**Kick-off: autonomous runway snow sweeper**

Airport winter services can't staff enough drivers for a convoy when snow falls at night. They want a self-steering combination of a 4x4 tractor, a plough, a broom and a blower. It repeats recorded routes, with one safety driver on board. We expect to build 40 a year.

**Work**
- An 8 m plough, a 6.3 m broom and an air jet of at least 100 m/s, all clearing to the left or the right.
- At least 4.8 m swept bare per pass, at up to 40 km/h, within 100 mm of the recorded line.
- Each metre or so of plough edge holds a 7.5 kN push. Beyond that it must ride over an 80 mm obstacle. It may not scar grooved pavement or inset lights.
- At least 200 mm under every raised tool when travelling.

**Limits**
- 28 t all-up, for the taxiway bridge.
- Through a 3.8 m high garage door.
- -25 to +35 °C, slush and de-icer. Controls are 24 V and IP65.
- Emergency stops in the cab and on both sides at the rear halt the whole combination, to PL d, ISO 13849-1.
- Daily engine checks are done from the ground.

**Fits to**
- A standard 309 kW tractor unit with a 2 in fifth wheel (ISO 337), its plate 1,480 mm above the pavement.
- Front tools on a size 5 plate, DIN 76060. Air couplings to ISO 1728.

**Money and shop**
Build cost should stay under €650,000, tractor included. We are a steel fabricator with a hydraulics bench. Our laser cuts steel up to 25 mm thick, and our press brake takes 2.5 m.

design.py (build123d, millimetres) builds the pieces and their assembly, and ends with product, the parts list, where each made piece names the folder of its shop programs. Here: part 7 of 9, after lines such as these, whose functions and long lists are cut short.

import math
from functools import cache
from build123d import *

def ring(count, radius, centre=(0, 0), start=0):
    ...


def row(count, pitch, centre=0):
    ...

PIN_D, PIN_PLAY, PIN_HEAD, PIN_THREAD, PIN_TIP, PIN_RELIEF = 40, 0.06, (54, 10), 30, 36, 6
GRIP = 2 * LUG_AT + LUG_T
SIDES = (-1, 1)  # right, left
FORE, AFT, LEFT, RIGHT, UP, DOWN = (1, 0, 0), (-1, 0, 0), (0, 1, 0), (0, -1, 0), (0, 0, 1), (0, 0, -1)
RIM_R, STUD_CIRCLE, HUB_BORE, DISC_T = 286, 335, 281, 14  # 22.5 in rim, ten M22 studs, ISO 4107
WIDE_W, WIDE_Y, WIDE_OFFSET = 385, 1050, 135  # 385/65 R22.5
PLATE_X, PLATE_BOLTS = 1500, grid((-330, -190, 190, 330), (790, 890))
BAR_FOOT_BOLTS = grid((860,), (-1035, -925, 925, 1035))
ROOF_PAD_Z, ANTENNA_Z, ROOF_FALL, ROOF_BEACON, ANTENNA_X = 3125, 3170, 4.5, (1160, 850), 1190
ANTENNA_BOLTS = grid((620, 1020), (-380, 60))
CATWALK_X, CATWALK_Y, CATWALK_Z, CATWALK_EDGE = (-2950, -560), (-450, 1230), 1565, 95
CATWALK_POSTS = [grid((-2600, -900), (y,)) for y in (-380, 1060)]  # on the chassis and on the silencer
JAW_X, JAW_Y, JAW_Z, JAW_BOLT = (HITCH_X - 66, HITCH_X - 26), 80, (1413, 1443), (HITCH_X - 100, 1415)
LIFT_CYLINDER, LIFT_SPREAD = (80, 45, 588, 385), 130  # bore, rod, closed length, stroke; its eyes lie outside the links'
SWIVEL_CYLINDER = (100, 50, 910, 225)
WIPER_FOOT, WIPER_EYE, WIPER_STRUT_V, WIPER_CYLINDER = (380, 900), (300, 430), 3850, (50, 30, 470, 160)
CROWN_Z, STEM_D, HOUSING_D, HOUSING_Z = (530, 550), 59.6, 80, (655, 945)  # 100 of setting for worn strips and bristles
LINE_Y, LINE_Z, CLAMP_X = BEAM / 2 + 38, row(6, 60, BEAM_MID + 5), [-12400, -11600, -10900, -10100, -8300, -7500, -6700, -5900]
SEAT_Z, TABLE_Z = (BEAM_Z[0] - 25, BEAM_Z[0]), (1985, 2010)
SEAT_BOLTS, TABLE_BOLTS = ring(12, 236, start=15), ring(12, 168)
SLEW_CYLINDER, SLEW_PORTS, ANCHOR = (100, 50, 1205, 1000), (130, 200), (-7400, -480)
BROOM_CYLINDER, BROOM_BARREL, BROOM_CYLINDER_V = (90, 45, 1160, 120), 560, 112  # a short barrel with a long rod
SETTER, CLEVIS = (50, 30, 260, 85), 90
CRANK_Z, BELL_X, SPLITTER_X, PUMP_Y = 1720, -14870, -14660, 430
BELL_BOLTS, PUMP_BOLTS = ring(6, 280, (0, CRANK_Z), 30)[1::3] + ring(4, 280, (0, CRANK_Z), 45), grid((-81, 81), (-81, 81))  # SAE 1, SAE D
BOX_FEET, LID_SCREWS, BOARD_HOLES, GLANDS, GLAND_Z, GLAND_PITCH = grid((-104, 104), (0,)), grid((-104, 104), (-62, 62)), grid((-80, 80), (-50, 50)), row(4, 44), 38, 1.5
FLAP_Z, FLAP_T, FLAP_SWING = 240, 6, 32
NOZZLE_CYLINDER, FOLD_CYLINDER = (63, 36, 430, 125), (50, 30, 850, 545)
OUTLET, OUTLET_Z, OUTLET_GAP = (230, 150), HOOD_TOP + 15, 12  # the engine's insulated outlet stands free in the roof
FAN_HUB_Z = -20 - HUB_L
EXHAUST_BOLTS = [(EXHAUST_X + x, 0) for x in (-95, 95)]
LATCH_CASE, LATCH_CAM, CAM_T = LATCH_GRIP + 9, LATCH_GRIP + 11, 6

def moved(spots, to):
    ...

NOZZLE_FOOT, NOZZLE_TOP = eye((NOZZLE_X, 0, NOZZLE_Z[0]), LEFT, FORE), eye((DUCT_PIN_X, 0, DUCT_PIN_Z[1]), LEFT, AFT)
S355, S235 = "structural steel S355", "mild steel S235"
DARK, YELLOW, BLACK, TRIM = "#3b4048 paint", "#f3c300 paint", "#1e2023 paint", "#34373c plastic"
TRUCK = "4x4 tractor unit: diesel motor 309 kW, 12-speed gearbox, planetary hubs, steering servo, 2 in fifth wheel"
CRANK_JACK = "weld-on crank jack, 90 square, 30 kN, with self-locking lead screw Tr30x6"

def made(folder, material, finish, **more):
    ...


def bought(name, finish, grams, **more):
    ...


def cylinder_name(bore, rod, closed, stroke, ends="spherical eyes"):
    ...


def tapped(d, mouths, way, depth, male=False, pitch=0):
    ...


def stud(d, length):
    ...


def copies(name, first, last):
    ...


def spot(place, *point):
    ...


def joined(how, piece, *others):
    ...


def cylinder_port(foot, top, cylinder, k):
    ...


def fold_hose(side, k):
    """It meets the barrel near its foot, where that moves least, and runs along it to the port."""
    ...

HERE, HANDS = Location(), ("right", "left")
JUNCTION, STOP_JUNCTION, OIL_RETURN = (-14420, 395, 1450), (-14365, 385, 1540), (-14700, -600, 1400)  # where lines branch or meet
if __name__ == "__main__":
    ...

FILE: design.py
    BROOM_LINES = [  # diameter, place in the clamps, and the way there
        (16, (LINE_Y - 9, LINE_Z[3] - 6), [(-14490, 0, CRANK_Z + 115), (-14490, 0, 2000), (-14400, 240, 2200)]),
        (16, (LINE_Y + 9, LINE_Z[3] - 6), [OIL_RETURN, (-14420, -230, 1400), (-14420, -230, 2030), (-14420, 270, 2220)]),
        (10, (LINE_Y, LINE_Z[3] + 10), [JUNCTION, (-14220, 300, 1500), (-14220, 300, 2300)]),
    ]
    NOZZLE_HOSES = [
        lambda k: [("trailer", HERE, (-13170, 150, 1300), (-13400, 150, 1000)), ("nozzle barrel", cylinder_port(NOZZLE_FOOT, NOZZLE_TOP, NOZZLE_CYLINDER, k), (0, 0, 100), (0, 0, 0))],
        lambda k: [("trailer", HERE, (-13185, 300, 1420), (-13185, -480 - 40 * k, 1420), (-13185, -560 - 40 * k, 1150)), fold_hose(0, k)],
        lambda k: [("trailer", HERE, (-12560, 450 + 40 * k, 1380)), fold_hose(1, k)],
        lambda k: [("diverter", HERE, (-12900, 330, 1300), (-12520, 250, 1250), (-12520, 25 * SIDES[k], 800), (-12520, 25 * SIDES[k], FLAP_Z + 265))],
    ]

    product = {
        "name": "Autonomous airport snow sweeper",
        "yearly": 40,
        "pieces": {
            "Chassis": bought(TRUCK, BLACK, 1050000, threads=tapped(20, [(PLATE_X, y, z) for y, z in PLATE_BOLTS], AFT, 45) + tapped(10, [(x, y, CATWALK_Z - 3) for x, y in CATWALK_POSTS[0]], DOWN, 25)),
            "Leaf spring": bought(TRUCK, BLACK, 85000),
            "Front axle": bought(TRUCK, BLACK, 520000),
            "Rear axle": bought(TRUCK, BLACK, 560000),
            "Truck engine": bought(TRUCK, "#3f5a46 paint", 1250000),
            "Truck radiator": bought(TRUCK, BLACK, 90000),
            "Truck gearbox": bought(TRUCK, "aluminium", 560000),
            "Front shaft": bought(TRUCK, BLACK, 42000),
            "Rear shaft": bought(TRUCK, BLACK, 48000),
            "Steering gear": bought(TRUCK, "#4a4c50 paint", 55000),
            "Pitman arm": bought(TRUCK, BLACK, 9000),
            "Drag link": bought(TRUCK, BLACK, 5500),
            "Track rod": bought(TRUCK, BLACK, 8000),
            "Right knuckle": bought(TRUCK, BLACK, 65000),
            "Left knuckle": bought(TRUCK, BLACK, 72000),
            "Front hub": bought(TRUCK, "#4a4c50 paint", 105000),
            "Front rim": bought(TRUCK, "#c3c8ce paint", 44000),
            "Front tyre": bought(TRUCK, "black rubber", 75000, material="rubber"),
            "Rear hub": bought(TRUCK, "#4a4c50 paint", 135000),
            "Twin rim": bought(TRUCK, "#c3c8ce paint", 76000),
            "Rear tyre": bought(TRUCK, "black rubber", 68000, material="rubber"),
            "Cab": bought(TRUCK, YELLOW, 620000),
            "Cab roof": bought(TRUCK, YELLOW, 70000, threads=tapped(10, [(x, y, ROOF_PAD_Z) for x, y in BAR_FOOT_BOLTS] + [(x, y, ANTENNA_Z) for x, y in ANTENNA_BOLTS], DOWN, 20)),
            "Windscreen": bought(TRUCK, "clear", 38000, material="glass"),
            "Right window": bought(TRUCK, "clear", 9000, material="glass"),
            "Left window": bought(TRUCK, "clear", 9000, material="glass"),
            "Sun visor": bought(TRUCK, "#14161a plastic", 9000),
            "Front panel": bought(TRUCK, TRIM, 30000),
            "Grille": bought(TRUCK, BLACK, 14000),
            "Right corner": bought(TRUCK, YELLOW, 7000),
            "Left corner": bought(TRUCK, YELLOW, 7000),
            "Right headlamp": bought(TRUCK, "chrome", 4000),
            "Left headlamp": bought(TRUCK, "chrome", 4000),
            "Bumper": bought(TRUCK, TRIM, 110000),
            "Right wheel arch": bought(TRUCK, TRIM, 12000),
            "Left wheel arch": bought(TRUCK, TRIM, 12000),
            "Right mirror": bought(TRUCK, TRIM, 9000),
            "Left mirror": bought(TRUCK, TRIM, 9000),
            "Kerb mirror": bought(TRUCK, TRIM, 1500),
            "Front mirror": bought(TRUCK, TRIM, 1500),
            "Right handle": bought(TRUCK, BLACK, 500),
            "Left handle": bought(TRUCK, BLACK, 500),
            "Right plough lamp": bought(TRUCK, "chrome", 2500),
            "Left plough lamp": bought(TRUCK, "chrome", 2500),
            "Seat": bought(TRUCK, TRIM, 38000),
            "Dashboard": bought(TRUCK, TRIM, 60000),
            "Truck tank": bought(TRUCK, "#8b8e91 paint", 260000),
            "Tank strap": bought(TRUCK, BLACK, 3000),
            "Truck urea tank": bought(TRUCK, TRIM, 60000),
            "Truck urea cap": bought(TRUCK, "#2f6fd0 plastic", 100),
            "Battery box": bought(TRUCK, "#c3c8ce paint", 150000),
            "Silencer": bought(TRUCK, "#8b8e91 paint", 190000, threads=tapped(10, [(x, y, CATWALK_Z - 3) for x, y in CATWALK_POSTS[1]], DOWN, 25)),
            "Right mudguard": bought(TRUCK, TRIM, 22000),
            "Left mudguard": bought(TRUCK, TRIM, 22000),
            "Side marker": bought(TRUCK, "#ee7a14 plastic", 100),
            "Hitch pedestal": bought(TRUCK, BLACK, 95000),
            "Fifth wheel": bought(TRUCK, "#4a4c50 paint", 115000, threads=tapped(12, [(JAW_BOLT[0], -JAW_Y, JAW_BOLT[1])], LEFT, 30)),
            "Lamp bar": made("lamp_bar", "stainless steel 304", "chrome"),
            "Bar foot": made("bar_foot", "stainless steel 304", "chrome"),
            "Lamp tab": made("lamp_tab", "stainless steel 304", "chrome"),
            "Beacon tab": made("beacon_tab", "stainless steel 304", "chrome"),
            "Bolt M10x25": {"bought": "ISO4017 M10x25"},
            "Work lamp": bought("LED work lamp 24 V 25 W", "chrome", 700, threads=stud(10, 10)),
            "Blue beacon": bought("LED beacon, blue, 24 V 10 W", "#1c46c8 plastic", 400, threads=stud(10, 10)),
            "Radio aerial": bought("convoy radio aerial", BLACK, 300, threads=stud(10, 10)),
            "Amber beacon": bought("LED beacon, amber, 24 V 18 W", "#ee7a14 plastic", 600, threads=stud(10, 10)),
            "Antenna plate": made("antenna_plate", "aluminium 5052-H32", DARK),
            "Roof fairing": made("roof_fairing", "aluminium 5052-H32", DARK),
            "Antenna": bought("GNSS RTK antenna with radio, 24 V 5 W", "white plastic", 1200, threads=stud(16, 10)),
            "Catwalk": made("catwalk", "aluminium 5052-H32", "aluminium"),
            "Catwalk rib": made("catwalk_rib", "aluminium 5052-H32", "aluminium"),
            "Bolt M10x20": {"bought": "ISO4017 M10x20"},
            "Vehicle plate": made("vehicle_plate", S355, DARK),
            "Bolt M20x60": {"bought": "ISO4017 M20x60"},
            "Mount plate": made("mount_plate", S355, DARK),
            "Lug": made("lug", S355, DARK),
            "Bolt M24x45": {"bought": "ISO4017 M24x45"},
            "Valve block": bought("proportional valve block, 4 sections, 24 V, 250 bar, with load-holding and relief valves", "#4a4c50 paint", 18000),
            "Short link": made("short_link", S355, DARK),
            "Torsion tube": made("torsion_tube", S355, DARK),
            "Bush": made("bush", "phosphor bronze", "bronze"),
            "Lift barrel": bought(cylinder_name(*LIFT_CYLINDER), BLACK, 9000),
            "Lift rod": bought(cylinder_name(*LIFT_CYLINDER), "chrome", 7000),
            "Pin": made("pin", "alloy steel 42CrMo4", "zinc steel", threads=tapped(PIN_THREAD, [(0, 0, -GRIP - 5)], DOWN, 31, True)),
            "Pin nut": bought("lock nut DIN 985 M30", "zinc steel", 210, threads=tapped(PIN_THREAD, [(0, 0, 0)], UP, 24)),
            "Head plate": made("head_plate", S355, DARK),
            "Boss": made("boss", S355, DARK),
            "Pendulum plate": made("pendulum_plate", S355, DARK),
            "Nose plate": made("nose_plate", S355, DARK),
            "Ear plate": made("ear_plate", S355, DARK),
            "Guide pad": made("guide_pad", "acetal (POM)", "black plastic"),
            "Guide washer": made("guide_washer", S355, "zinc steel"),
            "Swivel barrel": bought(cylinder_name(*SWIVEL_CYLINDER), BLACK, 34000),
            "Swivel rod": bought(cylinder_name(*SWIVEL_CYLINDER), "chrome", 14000),
            "Carrier centre": made("carrier_centre", S355, DARK),
            "Carrier tube": made("carrier_tube", S355, DARK),
            "Carrier post": made("carrier_post", S355, DARK),
            "Tongue": made("tongue", S355, DARK),
            "Swing bracket": made("swing_bracket", S355, DARK),
            "Swing rest": made("swing_rest", S355, DARK),
            "Strut plate": made("strut_plate", S355, DARK),
            "Jack column": bought(CRANK_JACK, DARK, 6000, material=S355),
            "Jack gusset": made("jack_gusset", S355, DARK),
            "Jack crank": bought(CRANK_JACK, BLACK, 1900, material="steel C45"),
            "Jack leg": bought(CRANK_JACK, DARK, 9000, material=S355),
            "Plough castor arm": made("plough_castor_arm", S355, DARK),
            "Stem housing": made("stem_housing", S355, DARK),
            "Stem cap": made("stem_cap", S355, DARK),
            "Castor stop": made("castor_stop", S355, DARK),
            "Castor crown": made("castor_crown", S355, DARK),
            "Castor stem": made("castor_stem", S355, DARK),
            "Fork leg": made("fork_leg", S355, DARK),
            "Red castor rim": bought("castor wheel 5.00-8 with ball bearings", "#b5222a paint", 6000),
            "Castor tyre": bought("castor wheel 5.00-8 with ball bearings", "black rubber", 9000, material="rubber"),
            "Fork axle": made("fork_axle", "steel C45", "zinc steel"),
            "Bolt M10x16": {"bought": "ISO4017 M10x16"},
            "Swing link": made("swing_link", S235, DARK),
            "Right end skin": made("right_end_skin", S355, YELLOW),
            "Left end skin": made("left_end_skin", S355, YELLOW),
            "Outer skin": made("outer_skin", S355, YELLOW),
            "Inner skin": made("inner_skin", S355, YELLOW),
            "Rib": made("rib", S355, YELLOW),
            "Edge rib": made("edge_rib", S355, YELLOW),
            "Inner top rail": made("inner_top_rail", S355, YELLOW),
            "Outer top rail": made("outer_top_rail", S355, YELLOW),
            "Tow ring": made("tow_ring", S235, YELLOW),
            "Rod foot": made("rod_foot", S355, YELLOW, threads=tapped(12, [(0, 0, 0)], UP, 12)),
            "Foot gusset": made("foot_gusset", S355, YELLOW),
            "Inner strip": made("inner_strip", "TPU", "#e9c414 plastic"),
            "Outer strip": made("outer_strip", "TPU", "#e9c414 plastic"),
            "Inner clamp bar": made("inner_clamp_bar", S355, YELLOW),
            "Outer clamp bar": made("outer_clamp_bar", S355, YELLOW),
            "Screw M10x50": {"bought": "ISO7380 M10x50"},
            "Inner deflector": made("inner_deflector", "PP", "#3a466c plastic"),
            "Outer deflector": made("outer_deflector", "PP", "#3a466c plastic"),
            "Washer bolt": bought("hex bolt M10x30 with captive washer 34 x 3", "zinc steel", 47, threads=stud(10, 27)),
            "Joint cover": made("joint_cover", "rubber EPDM", "black rubber"),
            "Cover strip": made("cover_strip", "stainless steel 304", "stainless steel"),
            "Rivet": {"bought": "RIVET 6x15"},
            "Rod stud": {"bought": "ROD M12x35"},
            "Lamp rod": made("lamp_rod", "aluminium 6061-T6", "#26282b paint", threads=tapped(12, [(0, 0, 0)], UP, 30) + tapped(10, [(0, 0, 780)], DOWN, 20)),
            "Marker rod": bought("plough marker rod with sprung foot", "#e8541e plastic", 600, threads=stud(12, 12)),
            "Swing rod": made("swing_rod", "alloy steel 42CrMo4", "zinc steel"),
            "Lock nut M20": {"bought": "ISO7040 M20"},
            "Segment spring": made("segment_spring", "spring steel", BLACK),
            "Strip tube": made("strip_tube", S355, DARK),
            "Strip arm": made("strip_arm", S355, DARK),
            "Strip lever": made("strip_lever", S355, DARK),
            "Finishing strip": made("finishing_strip", "TPU", "#e9c414 plastic"),
            "Strip clamp": made("strip_clamp", S355, DARK),
            "Bolt M8x40": {"bought": "ISO4017 M8x40"},
            "Strip barrel": bought(cylinder_name(*WIPER_CYLINDER), BLACK, 6000),
            "Strip rod": bought(cylinder_name(*WIPER_CYLINDER), "chrome", 3500),
            "Shoe plate": made("shoe_plate", S355, DARK),
            "Kingpin": bought("weld-in kingpin, 2 in, ISO 337", "#4a4c50 paint", 6000, material=S355),
            "Neck post": made("neck_post", S355, DARK),
            "Post gusset": made("post_gusset", S355, DARK),
            "Post cap": made("post_cap", S355, DARK),
            "Post head": made("post_head", S355, DARK),
            "Neck tube": made("neck_tube", S355, DARK),
            "Neck floor": made("neck_floor", S355, DARK),
            "Neck roof": made("neck_roof", S355, DARK),
            "Neck cheek": made("neck_cheek", S355, DARK),
            "Neck flange": made("neck_flange", S355, DARK),
            "Socket panel": made("socket_panel", S355, DARK),
            "Line hoop": made("line_hoop", S235, BLACK),
            "Curtain arm": made("curtain_arm", S355, DARK),
            "Curtain hanger": made("curtain_hanger", S355, DARK),
            "Curtain rail": made("curtain_rail", S355, DARK),
            "Trailer plug": bought("trailer socket with plug, 24 V, ISO 12098", BLACK, 500, threads=stud(20, 12)),
            "Supply coupling": bought("air coupling, supply, ISO 1728", "#c0281e plastic", 400, threads=stud(20, 12)),
            "Brake coupling": bought("air coupling, brake, ISO 1728", "#e8c21e plastic", 400, threads=stud(20, 12)),
            "Snow curtain": made("snow_curtain", "rubber EPDM", "black rubber"),
            "Curtain strip": made("curtain_strip", S355, DARK),
            "Bolt M10x30": {"bought": "ISO4017 M10x30"},
            "Hitch lock": bought("fifth wheel locking bar, 2 in", "#4a4c50 paint", 1300),
            "Bolt M12x35": {"bought": "ISO4017 M12x35"},
            "Front beam": made("front_beam", S355, DARK),
            "Diaphragm": made("diaphragm", S355, DARK),
            "Rear beam": made("rear_beam", S355, DARK),
            "Beam nose": made("beam_nose", S355, DARK),
            "Beam tail": made("beam_tail", S355, DARK),
            "Lifting eye": made("lifting_eye", S355, DARK),
            "Pipe clamp": made("pipe_clamp", S355, DARK),
            "Slew seat": made("slew_seat", S355, DARK),
            "Seat gusset": made("seat_gusset", S355, DARK),
            "Anchor plate": made("anchor_plate", S355, DARK),
            "Anchor end": made("anchor_end", S355, DARK),
            "Anchor side": made("anchor_side", S355, DARK),
            "Anchor web": made("anchor_web", S355, DARK),
            "Slew barrel": bought(cylinder_name(*SLEW_CYLINDER), DARK, 32000),
            "Slew rod": bought(cylinder_name(*SLEW_CYLINDER), "chrome", 19500),
            "Slew case": bought("sealed four-point slewing ring, 520 x 260", DARK, 48000),
            "Slew ring": bought("sealed four-point slewing ring, 520 x 260", "#4a4c50 paint", 70000, threads=tapped(20, [(x, y, TABLE_Z[1]) for x, y in TABLE_BOLTS], UP, 45)),
            "Bolt M16x100": {"bought": "ISO4017 M16x100"},
            "Turntable": made("turntable", S355, DARK),
            "Crank post": made("crank_post", S355, DARK),
            "Hanger plate": made("hanger_plate", S355, DARK),
            "Hanger rib": made("hanger_rib", S355, DARK),
            "Table rib": made("table_rib", S355, DARK),
            "Lower lift arm": made("lower_lift_arm", S355, DARK),
            "Upper lift arm": made("upper_lift_arm", S355, DARK),
            "Wide torsion tube": made("wide_torsion_tube", S355, DARK),
            "Broom barrel": bought(cylinder_name(*BROOM_CYLINDER), BLACK, 19000),
            "Broom rod": bought(cylinder_name(*BROOM_CYLINDER), "chrome", 15000),
            "Tower plate": made("tower_plate", S355, DARK),
            "Spine": made("spine", S355, DARK),
            "Valve guard": made("valve_guard", S355, DARK),
            "Spar": made("spar", S355, DARK),
            "Saddle": made("saddle", S355, DARK),
            "Shroud": made("shroud", S235, "#46566a paint"),
            "Shroud rib": made("shroud_rib", S355, DARK),
            "Hinge rib": made("hinge_rib", S355, DARK),
            "Shroud end": made("shroud_end", S355, DARK),
            "Inner cheek": made("inner_cheek", S355, DARK),
            "Cheek spacer": made("cheek_spacer", S355, DARK),
            "Outer cheek": made("outer_cheek", S355, DARK),
            "Hose stand": made("hose_stand", S355, DARK),
            "Broom castor arm": made("broom_castor_arm", S355, DARK),
            "Castor housing": made("castor_housing", S355, DARK),
            "Castor cap": made("castor_cap", S355, DARK, threads=tapped(20, [(0, 0, HOUSING_Z[1])], UP, 20)),
            "Broom arm": made("broom_arm", S355, DARK),
            "Arm rib": made("arm_rib", S355, DARK),
            "Peak lever": made("peak_lever", S355, DARK),
            "Hub link": made("hub_link", S355, DARK),
            "Setting barrel": bought(cylinder_name(*SETTER, "eye, fork"), BLACK, 3800),
            "Setting rod": bought(cylinder_name(*SETTER, "eye, fork"), DARK, 4200),
            "Core web": made("core_web", "aluminium 5052-H32", "aluminium"),
            "Core half": made("core_half", "aluminium 6063-T6", "aluminium"),
            "Cassette": bought("strip brush cassette 3150, steel wire tufts in a polypropylene bar", "#3a3b3e plastic", 9000, material="PP"),
            "Core disc": made("core_disc", S355, DARK),
            "Drive hub": made("drive_hub", S355, DARK),
            "Broom motor": bought("axial piston motor 90 cc, 420 bar, with planetary gearbox 3.5 to 1, roller bearings and speed sensor", DARK, 62000),
            "Broom shaft": bought("axial piston motor 90 cc, 420 bar, with planetary gearbox 3.5 to 1, roller bearings and speed sensor", "steel", 16000),
            "Bolt M16x40": {"bought": "ISO4017 M16x40"},
            "Spoiler": made("spoiler", S235, "#46566a paint"),
            "Spoiler bracket": made("spoiler_bracket", S355, DARK),
            "Spoiler end": made("spoiler_end", S235, DARK),
            "Stripper": made("stripper", "rubber EPDM", "black rubber"),
            "Stripper bar": made("stripper_bar", S355, DARK),
            "Lock nut M10": {"bought": "ISO7040 M10"},
            "Twin leg": made("twin_leg", S355, DARK),
            "Twin axle": made("twin_axle", S355, "zinc steel"),
            "Castor rim": bought("castor wheel 5.00-8 with ball bearings", "#c3c8ce paint", 6000),
            "Nut M20": {"bought": "ISO4032 M20"},
            "Bolt M20x150": {"bought": "ISO4017 M20x150"},
            "Goose plate": made("goose_plate", S355, DARK),
            "Goose flange": made("goose_flange", S235, DARK),
            "Goose cheek": made("goose_cheek", S355, DARK),
            "Goose shoulder": made("goose_shoulder", S235, DARK),
            "Goose brace": made("goose_brace", S235, DARK),
            "Rail": made("rail", S355, DARK),
            "Rail cap": made("rail_cap", S355, DARK),
            "Crossmember": made("crossmember", S355, DARK),
            "Outrigger": made("outrigger", S355, DARK),
            "Front outrigger": made("front_outrigger", S355, DARK),
            "Spring stub": made("spring_stub", S355, DARK),
            "Spring pad": made("spring_pad", S355, DARK),
            "Tail plate": made("tail_plate", S355, DARK),
            "Tail cheek": made("tail_cheek", S355, DARK),
            "Tail step": made("tail_step", S235, DARK),
            "Tail rib": made("tail_rib", S355, DARK),
            "Outrigger cap": made("outrigger_cap", S355, DARK),
            "Marker lamp": bought("LED side marker lamp 24 V 1 W", "#ee7a14 plastic", 100, threads=stud(10, 10)),
            "Chock board": made("chock_board", S355, DARK),
            "Chock shelf": made("chock_shelf", S235, DARK),
            "Wheel chock": bought("wheel chock DIN 76051, size 46", "#f3c300 plastic", 1500, material="HDPE"),
            "Chock lip": made("chock_lip", S235, DARK),
            "Right deck": made("right_deck", S355, DARK),
            "Left deck": made("left_deck", S355, DARK),
            "Nozzle hanger": made("nozzle_hanger", S355, DARK),
            "Nozzle gusset": made("nozzle_gusset", S355, DARK),
            "Trailer axle": bought("trailer axle 12 t with leaf springs, drum brakes, hubs and speed rings", BLACK, 520000),
            "Trailer hub": bought("trailer axle 12 t with leaf springs, drum brakes, hubs and speed rings", "#4a4c50 paint", 95000, threads=tapped(22, [(x, WIDE_Y + WIDE_OFFSET, z) for x, z in ring(10, STUD_CIRCLE / 2)], LEFT, DISC_T + 36, True)),
            "Air receiver": bought("air receiver 40 l with brackets and brake valve", BLACK, 16000),
            "Tail lamp": bought("LED tail lamp 24 V 12 W", "#c0281e plastic", 900, threads=stud(10, 10)),
            "Fan drive side": made("fan_drive_side", S355, DARK),
            "Scroll": made("scroll", S235, DARK),
            "Elbow": made("elbow", S235, DARK),
            "Fan inlet side": made("fan_inlet_side", S355, DARK),
            "Inlet ring": made("inlet_ring", S355, DARK),
            "Inlet guard": made("inlet_guard", S355, DARK),
            "Fan boss": made("fan_boss", S355, DARK),
            "Fan cover": made("fan_cover", S355, DARK),
            "Fan motor": bought("bent-axis motor 90 cc, 420 bar, with two-bearing housing, anti-cavitation valve and speed sensor", BLACK, 78000),
            "Fan shaft": bought("bent-axis motor 90 cc, 420 bar, with two-bearing housing, anti-cavitation valve and speed sensor", "steel", 14000, threads=tapped(16, [(0, 0, FAN_HUB_Z)], UP, 40)),
            "Impeller disc": made("impeller_disc", S355, DARK),
            "Impeller blade": made("impeller_blade", S355, DARK),
            "Impeller ring": made("impeller_ring", S355, DARK),
            "Hub washer": made("hub_washer", S355, "zinc steel"),
            "Bolt M8x20": {"bought": "ISO4017 M8x20"},
            "Engine mount": bought("engine mount, rubber, 10 kN", "black rubber", 2500, threads=stud(12, 12) + tapped(16, [(0, 0, 90)], DOWN, 28)),
            "Sweeper engine": bought("diesel engine, six cylinders, 315 kW, with alternator 24 V 120 A, exhaust treatment and insulated outlet", "#3f5a46 paint", 1350000, threads=tapped(12, [(BELL_X, y, z) for y, z in BELL_BOLTS], AFT, 30) + tapped(10, [(x, y, OUTLET_Z) for x, y in EXHAUST_BOLTS], DOWN, 25)),
            "Splitter": bought("pump splitter gearbox, SAE 1 to three SAE D pads, 1 to 1.3 up, with flywheel coupling", "#4a4c50 paint", 190000, threads=tapped(16, [(SPLITTER_X, *spot) for y in row(3, PUMP_Y) for spot in moved(PUMP_BOLTS, (y, CRANK_Z))], AFT, 30)),
            "Main pump": bought("variable axial piston pump 180 cc, 420 bar, closed loop, 24 V control", BLACK, 105000),
            "Service pump": bought("load-sensing pump 45 cc, 250 bar", BLACK, 28000),
            "Tank base": made("tank_base", S355, DARK),
            "Tank shell": made("tank_shell", S235, DARK),
            "Tank baffle": made("tank_baffle", S355, DARK),
            "Fuel lid": made("fuel_lid", S355, DARK),
            "Oil lid": made("oil_lid", S355, DARK),
            "Fuel pipe": made("fuel_pipe", S355, DARK),
            "Oil pipe": made("oil_pipe", S355, DARK),
            "Tank filler": bought("weld-in filler neck 80 with strainer, breather cap and level switch", BLACK, 1400, material=S355),
            "Cooler": bought("cooler pack for water, charge air and oil, with hydraulic fan and stand", BLACK, 210000),
            "Battery": bought("battery 12 V 180 Ah in its tray, with fuse and isolator", BLACK, 45000),
            "Air filter": bought("engine air filter with stand", BLACK, 30000),
            "Urea tank": bought("urea tank 60 l, filled, with pump", "white plastic", 70000),
            "Controller case": made("controller_case", "aluminium 6061-T6", "aluminium"),
            "Board spacer": bought("spacer 6 x 3.2 x 6", "steel", 1),
            "Controller board": made("controller_board", "FR4", "green plastic"),
            "Screw M3x12": {"bought": "ISO7045 M3x12"},
            "Gland": bought("cable gland M20x1.5, IP68, for 7 to 13", BLACK, 25, threads=tapped(20, [(0, 0, 0)], DOWN, 9, True, GLAND_PITCH)),
            "Controller gasket": made("controller_gasket", "rubber EPDM", "black rubber"),
            "Controller lid": made("controller_lid", "aluminium 5052-H32", "aluminium"),
            "Bolt M8x16": {"bought": "ISO4017 M8x16"},
            "Bolt M8x25": {"bought": "ISO4017 M8x25"},
            "Nozzle barrel": bought(cylinder_name(*NOZZLE_CYLINDER), BLACK, 8000),
            "Nozzle rod": bought(cylinder_name(*NOZZLE_CYLINDER), "chrome", 4000),
            "Diverter back": made("diverter_back", S355, DARK),
            "Diverter floor": made("diverter_floor", S355, DARK),
            "Diverter shoulder": made("diverter_shoulder", S355, DARK),
            "Diverter front": made("diverter_front", S355, DARK),
            "Diverter rib": made("diverter_rib", S355, DARK),
            "Flap bar": made("flap_bar", S355, "zinc steel"),
            "Flap hub": made("flap_hub", S355, "zinc steel"),
            "Flap": made("flap", S355, "zinc steel"),
            "Throat plate": made("throat_plate", S355, DARK),
            "Flap pivot": bought("shoulder screw ISO 7379 20 x 20", "steel", 140, threads=tapped(16, [(0, 0, -20)], DOWN, 22, True)),
            "Flap actuator": bought("rack and pinion actuator, 300 N m, with end switches", BLACK, 9000),
            "Actuator shaft": bought("rack and pinion actuator, 300 N m, with end switches", "steel", 1200),
            "Throat collar": made("throat_collar", "rubber EPDM", "black rubber"),
            "Collar frame": made("collar_frame", S355, DARK),
            "Access cover": made("access_cover", S355, DARK),
            "Diverter skirt": made("diverter_skirt", "rubber EPDM", "black rubber"),
            "Diverter rail": made("diverter_rail", S355, DARK),
            "Nozzle wrap": made("nozzle_wrap", S235, DARK),
            "Nozzle side": made("nozzle_side", S355, DARK),
            "Nozzle bar": made("nozzle_bar", S355, DARK),
            "Nozzle floor": made("nozzle_floor", S355, DARK),
            "Nozzle skirt": made("nozzle_skirt", "rubber EPDM", "black rubber"),
            "Nozzle rail": made("nozzle_rail", S355, DARK),
            "Nozzle hinge": made("nozzle_hinge", S355, DARK),
            "Fold barrel": bought(cylinder_name(*FOLD_CYLINDER), BLACK, 11000),
            "Fold rod": bought(cylinder_name(*FOLD_CYLINDER), "chrome", 6000),
            "Hinge post": made("hinge_post", S355, DARK),
            "Hood post": made("hood_post", S355, DARK),
            "Rear bow": made("rear_bow", S355, DARK),
            "Front bow": made("front_bow", S355, DARK),
            "Rear keel": made("rear_keel", S355, DARK),
            "Front keel": made("front_keel", S355, DARK),
            "Roof seam": made("roof_seam", S235, DARK),
            "Wall web": made("wall_web", S355, DARK),
            "Back wall": made("back_wall", S235, YELLOW),
            "Latch keeper": made("latch_keeper", S355, DARK),
            "Strut bracket": made("strut_bracket", S355, DARK),
            "Hinge stile": made("hinge_stile", S355, DARK),
            "Middle stile": made("middle_stile", S355, DARK),
            "Latch stile": made("latch_stile", S355, DARK),
            "Rear shell rail": made("rear_shell_rail", S355, DARK),
            "Front shell rail": made("front_shell_rail", S355, DARK),
            "Roof bar": made("roof_bar", S355, DARK),
            "Hinge arm": made("hinge_arm", S355, DARK),
            "Shell pad": made("shell_pad", "rubber EPDM", "black rubber"),
            "Latch spacer": made("latch_spacer", S355, DARK),
            "Right hood side": made("right_hood_side", "ASA", "#f3c300 plastic"),
            "Left hood side": made("left_hood_side", "ASA", "#f3c300 plastic"),
            "Right roof": made("right_roof", "ASA", "#f3c300 plastic"),
            "Left roof": made("left_roof", "ASA", "#f3c300 plastic"),
            "Hood grille": made("hood_grille", "stainless steel 304", "#8b8e91 paint"),
            "Beacon foot": made("beacon_foot", "aluminium 5052-H32", "aluminium"),
            "Tail beacon": bought("LED beacon on a stem, red, 24 V 18 W", "#c0281e plastic", 750, threads=stud(10, 10)),
            "Hood beacon": bought("LED beacon on a stem, amber, 24 V 18 W", "#ee7a14 plastic", 750, threads=stud(10, 10)),
            "Exhaust pipe": made("exhaust_pipe", "stainless steel 304", "stainless steel"),
            "Exhaust flange": made("exhaust_flange", "stainless steel 304", "stainless steel"),
            "Stop button": bought("emergency stop button 22 mm, two channels", "#c0281e plastic", 120, threads=stud(22, 15)),
            "Panel nut": bought("panel nut M22x1.5", "zinc steel", 15, threads=tapped(22, [(0, 0, 0)], UP, 8)),
            "Latch case": bought("quarter-turn latch M22, long housing, with square key and spring detent", BLACK, 130, threads=stud(22, LATCH_CASE)),
            "Latch spindle": bought("quarter-turn latch M22, long housing, with square key and spring detent", "zinc steel", 60, threads=tapped(6, [(0, 0, 0.5 - LATCH_CAM - CAM_T)], UP, 17)),
            "Latch cam": made("latch_cam", "stainless steel 304", "stainless steel"),
            "Bolt M6x12": {"bought": "ISO4017 M6x12"},
            "Strut barrel": bought("gas strut 22/10, 500 N, 960 long, stroke 200, with eyes", BLACK, 380),
            "Strut rod": bought("gas strut 22/10, 500 N, 960 long, stroke 200, with eyes", "chrome", 350),
            "Strut screw": bought("shoulder screw ISO 7379 10 x 16", "steel", 25, threads=tapped(8, [(0, 0, -16)], DOWN, 13, True)),
            "Hinge foot": made("hinge_foot", S355, DARK),
            "Post foot": made("post_foot", S355, DARK),
            "Bolt M12x25": {"bought": "ISO4017 M12x25"},
            "Trailer mudguard": made("trailer_mudguard", "aluminium 5052-H32", "aluminium"),
            "Mudguard rim": made("mudguard_rim", "aluminium 5052-H32", "aluminium"),
            "Right bay wall": made("right_bay_wall", "stainless steel 304", "stainless steel"),
            "Left bay wall": made("left_bay_wall", "stainless steel 304", "stainless steel"),
            "Trailer rim": bought("wheel 385/65 R22.5", "#c3c8ce paint", 44000),
            "Trailer tyre": bought("wheel 385/65 R22.5", "black rubber", 75000, material="rubber"),
            "Wheel nut": bought("wheel nut M22x1.5", "zinc steel", 150, threads=tapped(22, [(0, 0, 0)], UP, 27)),
        },
        "bodies": {
            "tractor": ["Chassis-1"],
            "propeller shafts": ["Front shaft-1", "Rear shaft-1"],
            "pitman arm": ["Pitman arm-1"],
            "drag link": ["Drag link-1"],
            "track rod": ["Track rod-1"],
            "right knuckle": ["Right knuckle-1"],
            "left knuckle": ["Left knuckle-1"],
            "front right wheel": ["Front hub-1", "Front rim-1", "Front tyre-1"],
            "front left wheel": ["Front hub-2", "Front rim-2", "Front tyre-2"],
            "rear right wheel": ["Rear hub-1", "Twin rim-1", "Rear tyre-1", "Rear tyre-2"],
            "rear left wheel": ["Rear hub-2", "Twin rim-2", "Rear tyre-3", "Rear tyre-4"],
            "fifth wheel": ["Fifth wheel-1", "Hitch lock-1", "Bolt M12x35-1"],
            "lower lift arm": ["Short link-1", "Short link-2", "Torsion tube-1", *copies("Bush", 1, 4)],
            "upper lift arm": ["Short link-3", "Short link-4", "Torsion tube-2", *copies("Bush", 5, 8)],
            "lift barrel": ["Lift barrel-1"],
            "lift rod": ["Lift rod-1"],
            "headstock": ["Head plate-1", *copies("Lug", 11, 20), "Boss-1", "Bush-9", *copies("Pin", 9, 13), *copies("Pin nut", 9, 13)],
            "pendulum": ["Pendulum plate-1", *copies("Nose plate", 1, 4), "Ear plate-1", "Ear plate-2", "Guide pad-1", "Guide pad-2", *copies("Guide washer", 1, 3), *copies("Pin", 6, 8),
                *copies("Pin nut", 6, 8), "Pin-14", "Pin-15", "Pin nut-14", "Pin nut-15", "Pin-16", "Pin-17", "Pin nut-18", "Pin nut-19"],
            "right swivel barrel": ["Swivel barrel-1"],
            "left swivel barrel": ["Swivel barrel-2"],
            "right swivel rod": ["Swivel rod-1"],
            "left swivel rod": ["Swivel rod-2"],
            "plough": ["Carrier centre-1", *copies("Carrier tube", 1, 4), *copies("Carrier post", 1, 4), "Tongue-1", "Tongue-2", *copies("Lug", 21, 24), *copies("Swing bracket", 1, 16),
                *copies("Swing rest", 1, 8), *copies("Strut plate", 1, 4), *copies("Lug", 25, 32), "Jack column-1", "Jack column-2", *copies("Jack gusset", 1, 4), "Bush-10", "Bush-11",
                *copies("Swing rod", 1, 16), *copies("Lock nut M20", 1, 16), *copies("Segment spring", 1, 16), "Pin-18", "Pin-19", "Pin nut-20", "Pin nut-21", *copies("Pin", 20, 25),
                *copies("Pin nut", 22, 27)],
            "right crank": ["Jack crank-1"],
            "left crank": ["Jack crank-2"],
            "right jack": ["Jack leg-1", "Plough castor arm-1", "Plough castor arm-2", "Stem housing-1", "Stem cap-1", "Castor stop-1", "Bolt M10x16-1"],
            "left jack": ["Jack leg-2", "Plough castor arm-3", "Plough castor arm-4", "Stem housing-2", "Stem cap-2", "Castor stop-2", "Bolt M10x16-2"],
            "right plough castor": ["Castor crown-1", "Castor stem-1", "Fork leg-1", "Fork leg-2", "Fork axle-1", "Pin nut-16"],
            "left plough castor": ["Castor crown-2", "Castor stem-2", "Fork leg-3", "Fork leg-4", "Fork axle-2", "Pin nut-17"],
            "right plough wheel": ["Red castor rim-1", "Castor tyre-1"],
            "left plough wheel": ["Red castor rim-2", "Castor tyre-2"],
            "lower swing 1": ["Swing link-1"],
            "lower swing 2": ["Swing link-2"],
            "lower swing 3": ["Swing link-3"],
            "lower swing 4": ["Swing link-4"],
            "lower swing 5": ["Swing link-5"],
            "lower swing 6": ["Swing link-6"],
            "lower swing 7": ["Swing link-7"],
            "lower swing 8": ["Swing link-8"],
            "upper swing 1": ["Swing link-9"],
            "upper swing 2": ["Swing link-10"],
            "upper swing 3": ["Swing link-11"],
            "upper swing 4": ["Swing link-12"],
            "upper swing 5": ["Swing link-13"],
            "upper swing 6": ["Swing link-14"],
            "upper swing 7": ["Swing link-15"],
            "upper swing 8": ["Swing link-16"],
            "segment 1": ["Right end skin-1", "Rib-1", "Rib-2", "Edge rib-1", "Outer top rail-1", "Rod foot-1", "Rod foot-5", "Foot gusset-1", "Foot gusset-5", "Outer strip-1", "Outer clamp bar-1",
                *copies("Screw M10x50", 1, 5), "Outer deflector-1", *copies("Washer bolt", 1, 3), "Rod stud-1", "Lamp rod-1", "Work lamp-5", "Marker rod-1", "Swing rod-17", "Swing rod-18",
                "Lock nut M20-17", "Lock nut M20-18"],
            "segment 8": ["Left end skin-1", "Rib-15", "Rib-16", "Edge rib-2", "Outer top rail-4", "Rod foot-4", "Rod foot-6", "Foot gusset-4", "Foot gusset-6", "Outer strip-4", "Outer clamp bar-4",
                *copies("Screw M10x50", 36, 40), "Outer deflector-4", *copies("Washer bolt", 22, 24), "Rod stud-4", "Lamp rod-4", "Work lamp-8", "Marker rod-2", "Swing rod-31", "Swing rod-32",
                "Lock nut M20-31", "Lock nut M20-32"],
            "segment 2": ["Outer skin-1", "Rib-3", "Rib-4", "Outer top rail-2", "Outer strip-2", "Outer clamp bar-2", *copies("Screw M10x50", 6, 10), "Outer deflector-2", *copies("Washer bolt", 4, 6),
                "Joint cover-1", "Cover strip-1", "Rivet-1", "Rivet-2", "Swing rod-19", "Swing rod-20", "Lock nut M20-19", "Lock nut M20-20"],
            "segment 7": ["Outer skin-2", "Rib-13", "Rib-14", "Outer top rail-3", "Outer strip-3", "Outer clamp bar-3", *copies("Screw M10x50", 31, 35), "Outer deflector-3",
                *copies("Washer bolt", 19, 21), "Joint cover-5", "Cover strip-5", "Rivet-9", "Rivet-10", "Swing rod-29", "Swing rod-30", "Lock nut M20-29", "Lock nut M20-30"],
            "segment 3": ["Inner skin-1", "Rib-5", "Rib-6", "Inner top rail-1", "Rod foot-2", "Foot gusset-2", "Inner strip-1", "Inner clamp bar-1", *copies("Screw M10x50", 11, 15),
                "Inner deflector-1", *copies("Washer bolt", 7, 9), "Joint cover-2", "Cover strip-2", "Rivet-3", "Rivet-4", "Rod stud-2", "Lamp rod-2", "Work lamp-6", "Swing rod-21", "Swing rod-22",
                "Lock nut M20-21", "Lock nut M20-22"],
            "segment 4": ["Inner skin-2", "Rib-7", "Rib-8", "Inner top rail-2", "Tow ring-1", "Inner strip-2", "Inner clamp bar-2", *copies("Screw M10x50", 16, 20), "Inner deflector-2",
                *copies("Washer bolt", 10, 12), "Joint cover-3", "Cover strip-3", "Rivet-5", "Rivet-6", "Swing rod-23", "Swing rod-24", "Lock nut M20-23", "Lock nut M20-24"],
            "segment 5": ["Inner skin-3", "Rib-9", "Rib-10", "Inner top rail-3", "Inner strip-3", "Inner clamp bar-3", *copies("Screw M10x50", 21, 25), "Inner deflector-3",
                *copies("Washer bolt", 13, 15), "Swing rod-25", "Swing rod-26", "Lock nut M20-25", "Lock nut M20-26"],
            "segment 6": ["Inner skin-4", "Rib-11", "Rib-12", "Inner top rail-4", "Rod foot-3", "Foot gusset-3", "Inner strip-4", "Inner clamp bar-4", *copies("Screw M10x50", 26, 30),
                "Inner deflector-4", *copies("Washer bolt", 16, 18), "Joint cover-4", "Cover strip-4", "Rivet-7", "Rivet-8", "Rod stud-3", "Lamp rod-3", "Work lamp-7", "Swing rod-27", "Swing rod-28",
                "Lock nut M20-27", "Lock nut M20-28"],
            "right strip": ["Strip tube-1", "Strip arm-1", "Strip arm-2", "Strip lever-1", "Strip lever-2", "Boss-2", "Boss-3", "Bush-12", "Bush-13", "Finishing strip-1", "Finishing strip-2",
                "Strip clamp-1", "Strip clamp-2", *copies("Bolt M8x40", 1, 8), "Pin-26", "Pin nut-28"],

            "left strip": ["Strip tube-2", "Strip arm-3", "Strip arm-4", "Strip lever-3", "Strip lever-4", "Boss-4", "Boss-5", "Bush-14", "Bush-15", "Finishing strip-3", "Finishing strip-4",
                "Strip clamp-3", "Strip clamp-4", *copies("Bolt M8x40", 9, 16), "Pin-27", "Pin nut-29"],
            "right strip barrel": ["Strip barrel-1"],
            "left strip barrel": ["Strip barrel-2"],
            "right strip rod": ["Strip rod-1"],
            "left strip rod": ["Strip rod-2"],
            "trailer": ["Shoe plate-1", "Kingpin-1", "Neck post-1", *copies("Post gusset", 1, 4), "Post cap-1", "Post cap-2", "Post head-1", "Neck tube-1", "Neck floor-1", "Neck roof-1",
                "Neck cheek-1", "Neck cheek-2", "Neck flange-1", "Socket panel-1", "Line hoop-1", "Curtain arm-1", "Curtain arm-2", "Curtain hanger-1", "Curtain hanger-2", "Curtain rail-1",
                *copies("Bolt M24x45", 5, 12), *copies("Trailer plug", 1, 4), "Supply coupling-1", "Brake coupling-1", "Snow curtain-1", "Curtain strip-1", *copies("Bolt M10x30", 1, 12),
                "Front beam-1", "Diaphragm-1", "Rear beam-1", "Beam nose-1", "Beam tail-1", "Lifting eye-1", "Lifting eye-2", *copies("Pipe clamp", 1, 8), "Slew seat-1", "Seat gusset-1",
                "Seat gusset-2", "Anchor plate-1", "Anchor plate-2", "Anchor end-1", "Anchor side-1", "Anchor web-1", "Lug-33", "Lug-34", "Pin-28", "Pin nut-30", "Slew case-1",
                *copies("Bolt M16x100", 1, 12), "Goose plate-1", "Goose plate-2", "Goose flange-1", "Goose cheek-1", "Goose cheek-2", "Goose shoulder-1", "Goose shoulder-2", "Goose brace-1",
                "Goose brace-2", "Rail-1", "Rail-2", "Rail cap-1", "Rail cap-2", "Crossmember-1", "Crossmember-2", *copies("Outrigger", 1, 4), "Front outrigger-1", "Front outrigger-2",
                *copies("Spring stub", 1, 4), *copies("Spring pad", 1, 4), "Tail plate-1", "Tail cheek-1", "Tail cheek-2", *copies("Tail step", 1, 4), "Tail rib-1", "Tail rib-2", "Outrigger cap-1",
                "Outrigger cap-2", "Marker lamp-1", "Marker lamp-2", "Chock board-1", "Chock shelf-1", "Chock shelf-2", "Wheel chock-1", "Wheel chock-2", "Chock lip-1", "Chock lip-2", "Right deck-1",
                "Left deck-1", "Nozzle hanger-1", "Nozzle gusset-1", "Nozzle gusset-2", *copies("Lug", 65, 74), "Trailer axle-1", *copies("Bolt M16x40", 17, 32), "Air receiver-1", "Air receiver-2",
                *copies("Bolt M10x20", 5, 8), "Tail lamp-1", "Tail lamp-2", "Fan drive side-1", "Scroll-1", "Elbow-1", "Fan inlet side-1", "Inlet ring-1", "Inlet guard-1", *copies("Fan boss", 1, 4),
                "Fan cover-1", "Fan motor-1", *copies("Bolt M12x35", 18, 21), *copies("Bolt M8x20", 1, 8), *copies("Bolt M16x40", 34, 37), *copies("Engine mount", 1, 4), "Sweeper engine-1",
                "Splitter-1", *copies("Bolt M12x35", 22, 27), "Main pump-1", "Main pump-2", "Service pump-1", *copies("Bolt M16x40", 38, 53), "Tank base-1", "Tank base-2", *copies("Tank shell", 1, 4),
                "Tank baffle-1", "Tank baffle-2", "Fuel lid-1", "Oil lid-1", "Fuel pipe-1", "Fuel pipe-2", *copies("Oil pipe", 1, 3), "Tank filler-1", "Tank filler-2", *copies("Bolt M10x20", 9, 16),
                "Cooler-1", "Battery-1", "Battery-2", "Air filter-1", "Urea tank-1", "Valve block-3", *copies("Bolt M10x20", 17, 30), "Controller case-2", *copies("Board spacer", 5, 8),
                "Controller board-2", *copies("Screw M3x12", 5, 8), *copies("Gland", 5, 8), "Controller gasket-2", "Controller lid-2", *copies("Bolt M8x20", 13, 16), "Bolt M8x25-1", "Bolt M8x25-2",
                *copies("Pin", 62, 66), *copies("Pin nut", 68, 72), "Hinge post-1", "Hinge post-2", "Hood post-1", "Hood post-2", "Rear bow-1", "Front bow-1", "Rear keel-1", "Front keel-1",
                "Roof seam-1", "Wall web-1", "Wall web-2", "Back wall-1", "Latch keeper-1", "Latch keeper-2", *copies("Lug", 101, 108), "Strut bracket-1", "Strut bracket-2", *copies("Pin", 80, 83),
                *copies("Pin nut", 86, 89), "Exhaust pipe-1", "Exhaust flange-1", "Bolt M10x25-15", "Bolt M10x25-16", "Strut screw-1", "Strut screw-2", "Hinge foot-1", "Hinge foot-2", "Post foot-1",
                "Post foot-2", *copies("Bolt M12x25", 1, 12), "Trailer mudguard-1", "Trailer mudguard-2", "Mudguard rim-1", "Mudguard rim-2", *copies("Bolt M8x16", 3, 6), "Right bay wall-1",
                "Left bay wall-1", *copies("Bolt M8x16", 7, 14)],
            "turntable": ["Lug-35", "Lug-36", "Pin-29", "Pin nut-31", "Slew ring-1", "Turntable-1", "Crank post-1", "Hanger plate-1", "Hanger rib-1", "Hanger rib-2", *copies("Table rib", 1, 4),
                *copies("Lug", 37, 48), *copies("Bolt M20x60", 9, 20), *copies("Pin", 30, 35), *copies("Pin nut", 32, 37)],
            "slew barrel": ["Slew barrel-1"],
            "slew rod": ["Slew rod-1"],
            "lower broom arm": ["Lower lift arm-1", "Lower lift arm-2", *copies("Boss", 6, 9), "Wide torsion tube-1", *copies("Bush", 16, 19)],
            "upper broom arm": ["Upper lift arm-1", "Upper lift arm-2", *copies("Boss", 10, 13), "Wide torsion tube-2", *copies("Bush", 20, 23)],
            "right broom barrel": ["Broom barrel-1"],
            "left broom barrel": ["Broom barrel-2"],
            "right broom rod": ["Broom rod-1"],
            "left broom rod": ["Broom rod-2"],
            "tower": ["Tower plate-1", "Spine-1", "Valve guard-1", "Valve guard-2", *copies("Lug", 49, 64), *copies("Pin", 36, 41), *copies("Pin nut", 38, 43), "Valve block-2", "Bolt M10x25-11",
                "Bolt M10x25-12", "Pin-60", "Pin-61", "Pin nut-66", "Pin nut-67"],
            "broom": ["Spar-1", "Spar-2", "Saddle-1", "Tongue-3", "Tongue-4", *copies("Shroud", 1, 3), "Shroud rib-1", "Shroud rib-2", *copies("Hinge rib", 1, 4), "Shroud end-1", "Shroud end-2",
                "Inner cheek-1", "Inner cheek-2", *copies("Cheek spacer", 1, 6), "Outer cheek-1", "Outer cheek-2", *copies("Hose stand", 1, 4), *copies("Broom castor arm", 1, 4), "Castor housing-1",
                "Castor housing-2", "Castor cap-1", "Castor cap-2", "Castor stop-3", "Castor stop-4", "Bush-24", "Bush-25", *copies("Pin", 50, 59), *copies("Pin nut", 52, 61), "Bolt M10x16-3",
                "Bolt M10x16-4", "Nut M20-1", "Nut M20-2", "Bolt M20x150-1", "Bolt M20x150-2"],
            "right brush arm": ["Broom arm-1", "Arm rib-1", "Boss-14", "Boss-15", "Bush-26", "Bush-27", "Broom motor-1", *copies("Bolt M16x40", 1, 8)],
            "left brush arm": ["Broom arm-2", "Arm rib-2", "Boss-16", "Boss-17", "Bush-28", "Bush-29", "Broom motor-2", *copies("Bolt M16x40", 9, 16)],
            "right peak lever": ["Peak lever-1", *copies("Boss", 18, 20), *copies("Bush", 30, 32)],
            "left peak lever": ["Peak lever-2", *copies("Boss", 21, 23), *copies("Bush", 33, 35)],
            "right hub link": ["Hub link-1", "Hub link-2", "Cheek spacer-7", "Pin-42", "Pin-43", "Pin nut-44", "Pin nut-45"],
            "left hub link": ["Hub link-3", "Hub link-4", "Cheek spacer-8", "Pin-44", "Pin-45", "Pin nut-46", "Pin nut-47"],
            "right setting barrel": ["Setting barrel-1"],
            "left setting barrel": ["Setting barrel-2"],
            "right spoiler barrel": ["Setting barrel-3"],
            "left spoiler barrel": ["Setting barrel-4"],
            "right setting rod": ["Setting rod-1", "Pin-46", "Pin nut-48"],
            "left setting rod": ["Setting rod-2", "Pin-47", "Pin nut-49"],
            "right spoiler rod": ["Setting rod-3", "Pin-48", "Pin nut-50"],
            "left spoiler rod": ["Setting rod-4", "Pin-49", "Pin nut-51"],
            "brush": ["Core web-1", "Core half-1", "Core half-2", *copies("Cassette", 1, 40), "Core disc-1", "Core disc-2", "Drive hub-1", "Drive hub-2", *copies("Bolt M12x35", 2, 17), "Broom shaft-1",
                "Broom shaft-2"],
            "spoiler": [*copies("Spoiler", 1, 3), "Spoiler bracket-1", "Spoiler bracket-2", "Spoiler end-1", "Spoiler end-2", *copies("Boss", 24, 27), *copies("Bush", 36, 39),
                *copies("Stripper", 1, 3), *copies("Stripper bar", 1, 3), *copies("Bolt M10x30", 13, 21), *copies("Lock nut M10", 1, 9)],
            "right broom castor": ["Castor crown-3", "Castor stem-3", "Twin leg-1", "Twin axle-1", "Pin nut-62", "Pin nut-63"],
            "left broom castor": ["Castor crown-4", "Castor stem-4", "Twin leg-2", "Twin axle-2", "Pin nut-64", "Pin nut-65"],
            "broom wheel 1": ["Castor rim-1", "Castor tyre-3"],
            "broom wheel 2": ["Castor rim-2", "Castor tyre-4"],
            "broom wheel 3": ["Castor rim-3", "Castor tyre-5"],
            "broom wheel 4": ["Castor rim-4", "Castor tyre-6"],
            "trailer right wheel": ["Trailer hub-1", "Trailer rim-1", "Trailer tyre-1", *copies("Wheel nut", 1, 10)],
            "trailer left wheel": ["Trailer hub-2", "Trailer rim-2", "Trailer tyre-2", *copies("Wheel nut", 11, 20)],
            "impeller": ["Fan shaft-1", "Impeller disc-1", "Drive hub-3", *copies("Impeller blade", 1, 10), "Impeller ring-1", "Hub washer-1", "Bolt M16x40-33"],
            "lower nozzle arm": ["Short link-5", "Short link-6", "Torsion tube-3", *copies("Bush", 40, 43)],
            "upper nozzle arm": ["Short link-7", "Short link-8", "Torsion tube-4", *copies("Bush", 44, 47)],
            "nozzle barrel": ["Nozzle barrel-1"],
            "nozzle rod": ["Nozzle rod-1"],
            "diverter": ["Diverter back-1", "Diverter floor-1", "Diverter shoulder-1", "Diverter shoulder-2", "Diverter front-1", "Diverter rib-1", "Diverter rib-2", *copies("Lug", 75, 96),
                "Throat plate-1", "Flap actuator-1", "Bolt M10x25-13", "Bolt M10x25-14", "Throat collar-1", "Collar frame-1", *copies("Bolt M8x25", 3, 6), "Access cover-1",
                *copies("Bolt M8x20", 17, 20), "Diverter skirt-1", "Diverter rail-1", *copies("Bolt M8x25", 7, 10), *copies("Pin", 67, 71), *copies("Pin nut", 73, 77), *copies("Pin", 72, 77),
                *copies("Pin nut", 78, 83)],
            "flap": ["Flap bar-1", "Flap hub-1", "Flap-1", "Flap pivot-1", "Actuator shaft-1"],
            "right nozzle": ["Nozzle wrap-1", "Nozzle side-1", "Nozzle side-2", *copies("Nozzle bar", 1, 3), "Nozzle floor-1", "Nozzle skirt-1", "Nozzle skirt-2", "Nozzle rail-1", "Nozzle rail-2",
                *copies("Rivet", 11, 20), "Nozzle hinge-1", "Nozzle hinge-2", "Lug-97", "Lug-98", "Bush-48", "Bush-49", "Pin-78", "Pin nut-84"],
            "left nozzle": ["Nozzle wrap-2", "Nozzle side-3", "Nozzle side-4", *copies("Nozzle bar", 4, 6), "Nozzle floor-2", "Nozzle skirt-3", "Nozzle skirt-4", "Nozzle rail-3", "Nozzle rail-4",
                *copies("Rivet", 21, 30), "Nozzle hinge-3", "Nozzle hinge-4", "Lug-99", "Lug-100", "Bush-50", "Bush-51", "Pin-79", "Pin nut-85"],
            "right fold barrel": ["Fold barrel-1"],
            "left fold barrel": ["Fold barrel-2"],
            "right fold rod": ["Fold rod-1"],
            "left fold rod": ["Fold rod-2"],
            "right shell": ["Hinge stile-1", "Middle stile-1", "Latch stile-1", "Rear shell rail-1", "Rear shell rail-2", "Front shell rail-1", "Front shell rail-2", *copies("Roof bar", 1, 3),
                "Hinge arm-1", "Hinge arm-2", "Boss-28", "Boss-29", "Bush-52", "Bush-53", *copies("Shell pad", 1, 15), "Latch spacer-1", "Right hood side-1", "Right roof-1", "Hood grille-1",
                "Beacon foot-1", "Beacon foot-2", "Tail beacon-1", "Hood beacon-1", "Strut bracket-3", "Stop button-1", "Panel nut-1", "Latch case-1", "Panel nut-3", "Strut screw-3"],
            "left shell": ["Hinge stile-2", "Middle stile-2", "Latch stile-2", "Rear shell rail-3", "Rear shell rail-4", "Front shell rail-3", "Front shell rail-4", *copies("Roof bar", 4, 6),
                "Hinge arm-3", "Hinge arm-4", "Boss-30", "Boss-31", "Bush-54", "Bush-55", *copies("Shell pad", 16, 30), "Latch spacer-2", "Left hood side-1", "Left roof-1", "Hood grille-2",
                "Strut bracket-4", "Stop button-2", "Panel nut-2", "Latch case-2", "Panel nut-4", "Strut screw-4"],
            "right latch": ["Latch spindle-1", "Latch cam-1", "Bolt M6x12-1"],
            "left latch": ["Latch spindle-2", "Latch cam-2", "Bolt M6x12-2"],
            "right strut barrel": ["Strut barrel-1"],
            "left strut barrel": ["Strut barrel-2"],
            "right strut rod": ["Strut rod-1"],
            "left strut rod": ["Strut rod-2"],
        },
        "joins": [
            *joined("weld", "Lamp bar-1", "Bar foot-1", "Bar foot-2", *copies("Lamp tab", 1, 6), "Beacon tab-1", "Beacon tab-2"), *joined("weld", "Antenna plate-1", "Roof fairing-1"),
            *joined("weld", "Catwalk-1", *copies("Catwalk rib", 1, 6)), *joined("weld", "Mount plate-1", *copies("Lug", 1, 10)), *joined("press", "Short link-1", "Bush-1", "Bush-3"),
            *joined("press", "Short link-2", "Bush-2", "Bush-4"), *joined("press", "Short link-3", "Bush-5", "Bush-7"), *joined("press", "Short link-4", "Bush-6", "Bush-8"),
            *joined("weld", "Torsion tube-1", "Short link-1", "Short link-2"), *joined("weld", "Torsion tube-2", "Short link-3", "Short link-4"),
            *joined("weld", "Head plate-1", *copies("Lug", 11, 20), "Boss-1"), *joined("press", "Boss-1", "Bush-9"),
            *joined("weld", "Pendulum plate-1", *copies("Nose plate", 1, 4), "Ear plate-1", "Ear plate-2"), *joined("weld", "Carrier centre-1", "Tongue-1", "Tongue-2"),
            *joined("weld", "Carrier tube-1", "Carrier centre-1", "Carrier post-2", "Carrier post-4", "Tongue-1", *copies("Swing bracket", 9, 16), *copies("Swing rest", 5, 8)),
            *joined("weld", "Carrier tube-1", *copies("Lug", 29, 32)),
            *joined("weld", "Carrier tube-2", "Carrier centre-1", "Carrier post-1", "Carrier post-3", "Tongue-1", *copies("Swing bracket", 1, 8), *copies("Swing rest", 1, 4)),
            *joined("weld", "Carrier tube-2", *copies("Lug", 25, 28)),
            *joined("weld", "Carrier tube-3", "Carrier centre-1", "Carrier post-2", "Carrier post-4", "Tongue-2", *copies("Swing bracket", 9, 16)),
            *joined("weld", "Carrier tube-3", "Strut plate-3", "Strut plate-4", "Jack column-2", "Jack gusset-3", "Jack gusset-4"),
            *joined("weld", "Carrier tube-4", "Carrier centre-1", "Carrier post-1", "Carrier post-3", "Tongue-2", *copies("Swing bracket", 1, 8)),
            *joined("weld", "Carrier tube-4", "Strut plate-1", "Strut plate-2", "Jack column-1", "Jack gusset-1", "Jack gusset-2"), *joined("weld", "Carrier post-1", "Lug-21", "Lug-22"),
            *joined("weld", "Carrier post-2", "Lug-23", "Lug-24"), *joined("press", "Tongue-1", "Bush-10"), *joined("press", "Tongue-2", "Bush-11"),
            *joined("weld", "Jack column-1", "Jack gusset-1", "Jack gusset-2"), *joined("weld", "Jack column-2", "Jack gusset-3", "Jack gusset-4"),
            *joined("weld", "Jack leg-1", "Plough castor arm-1", "Plough castor arm-2"), *joined("weld", "Jack leg-2", "Plough castor arm-3", "Plough castor arm-4"),
            *joined("weld", "Stem housing-1", "Plough castor arm-1", "Plough castor arm-2", "Stem cap-1"), *joined("weld", "Stem housing-1", "Castor stop-1"),
            *joined("weld", "Stem housing-2", "Plough castor arm-3", "Plough castor arm-4", "Stem cap-2"), *joined("weld", "Stem housing-2", "Castor stop-2"),
            *joined("weld", "Castor crown-1", "Castor stem-1", "Fork leg-1", "Fork leg-2"), *joined("weld", "Castor crown-2", "Castor stem-2", "Fork leg-3", "Fork leg-4"),
            *joined("weld", "Right end skin-1", "Rib-1", "Rib-2", "Edge rib-1", "Outer top rail-1", "Foot gusset-1", "Foot gusset-5"),
            *joined("weld", "Left end skin-1", "Rib-15", "Rib-16", "Edge rib-2", "Outer top rail-4", "Foot gusset-4", "Foot gusset-6"),
            *joined("weld", "Outer skin-1", "Rib-3", "Rib-4", "Outer top rail-2"), *joined("weld", "Outer skin-2", "Rib-13", "Rib-14", "Outer top rail-3"),
            *joined("weld", "Inner skin-1", "Rib-5", "Rib-6", "Inner top rail-1", "Foot gusset-2"), *joined("weld", "Inner skin-2", "Rib-7", "Rib-8", "Inner top rail-2", "Tow ring-1"),
            *joined("weld", "Inner skin-3", "Rib-9", "Rib-10", "Inner top rail-3"), *joined("weld", "Inner skin-4", "Rib-11", "Rib-12", "Inner top rail-4", "Foot gusset-3"),
            *joined("weld", "Rod foot-1", "Foot gusset-1"), *joined("weld", "Rod foot-2", "Foot gusset-2"), *joined("weld", "Rod foot-3", "Foot gusset-3"),
            *joined("weld", "Rod foot-4", "Foot gusset-4"), *joined("weld", "Rod foot-5", "Foot gusset-5"), *joined("weld", "Rod foot-6", "Foot gusset-6"),
            *joined("weld", "Strip tube-1", "Strip arm-1", "Strip arm-2", "Strip lever-1", "Strip lever-2"),
            *joined("weld", "Strip tube-2", "Strip arm-3", "Strip arm-4", "Strip lever-3", "Strip lever-4"), *joined("weld", "Strip arm-1", "Boss-2"), *joined("weld", "Strip arm-2", "Boss-3"),
            *joined("weld", "Strip arm-3", "Boss-4"), *joined("weld", "Strip arm-4", "Boss-5"), *joined("press", "Boss-2", "Bush-12"), *joined("press", "Boss-3", "Bush-13"),
            *joined("press", "Boss-4", "Bush-14"), *joined("press", "Boss-5", "Bush-15"), *joined("weld", "Shoe plate-1", "Kingpin-1", "Neck post-1", *copies("Post gusset", 1, 4)),
            *joined("weld", "Neck post-1", *copies("Post gusset", 1, 4), "Post cap-1"), *joined("weld", "Post cap-2", "Post head-1", "Socket panel-1", "Line hoop-1"),
            *joined("weld", "Post head-1", "Post cap-1", "Neck tube-1"), *joined("weld", "Neck roof-1", "Neck tube-1", "Neck flange-1"),
            *joined("weld", "Neck cheek-1", "Neck tube-1", "Neck floor-1", "Neck roof-1", "Neck flange-1", "Curtain arm-2"),
            *joined("weld", "Neck cheek-2", "Neck tube-1", "Neck floor-1", "Neck roof-1", "Neck flange-1", "Curtain arm-1"), *joined("weld", "Curtain hanger-1", "Curtain arm-2", "Curtain rail-1"),
            *joined("weld", "Curtain hanger-2", "Curtain arm-1", "Curtain rail-1"),
            *joined("weld", "Front beam-1", "Diaphragm-1", "Beam nose-1", *copies("Pipe clamp", 5, 8), "Slew seat-1", "Seat gusset-1", "Seat gusset-2"), *joined("weld", "Rear beam-1", "Diaphragm-1",
            "Beam tail-1", *copies("Pipe clamp", 1, 4), "Slew seat-1", "Seat gusset-1", "Seat gusset-2", "Lifting eye-1", "Lifting eye-2", "Goose plate-1", "Goose plate-2"),
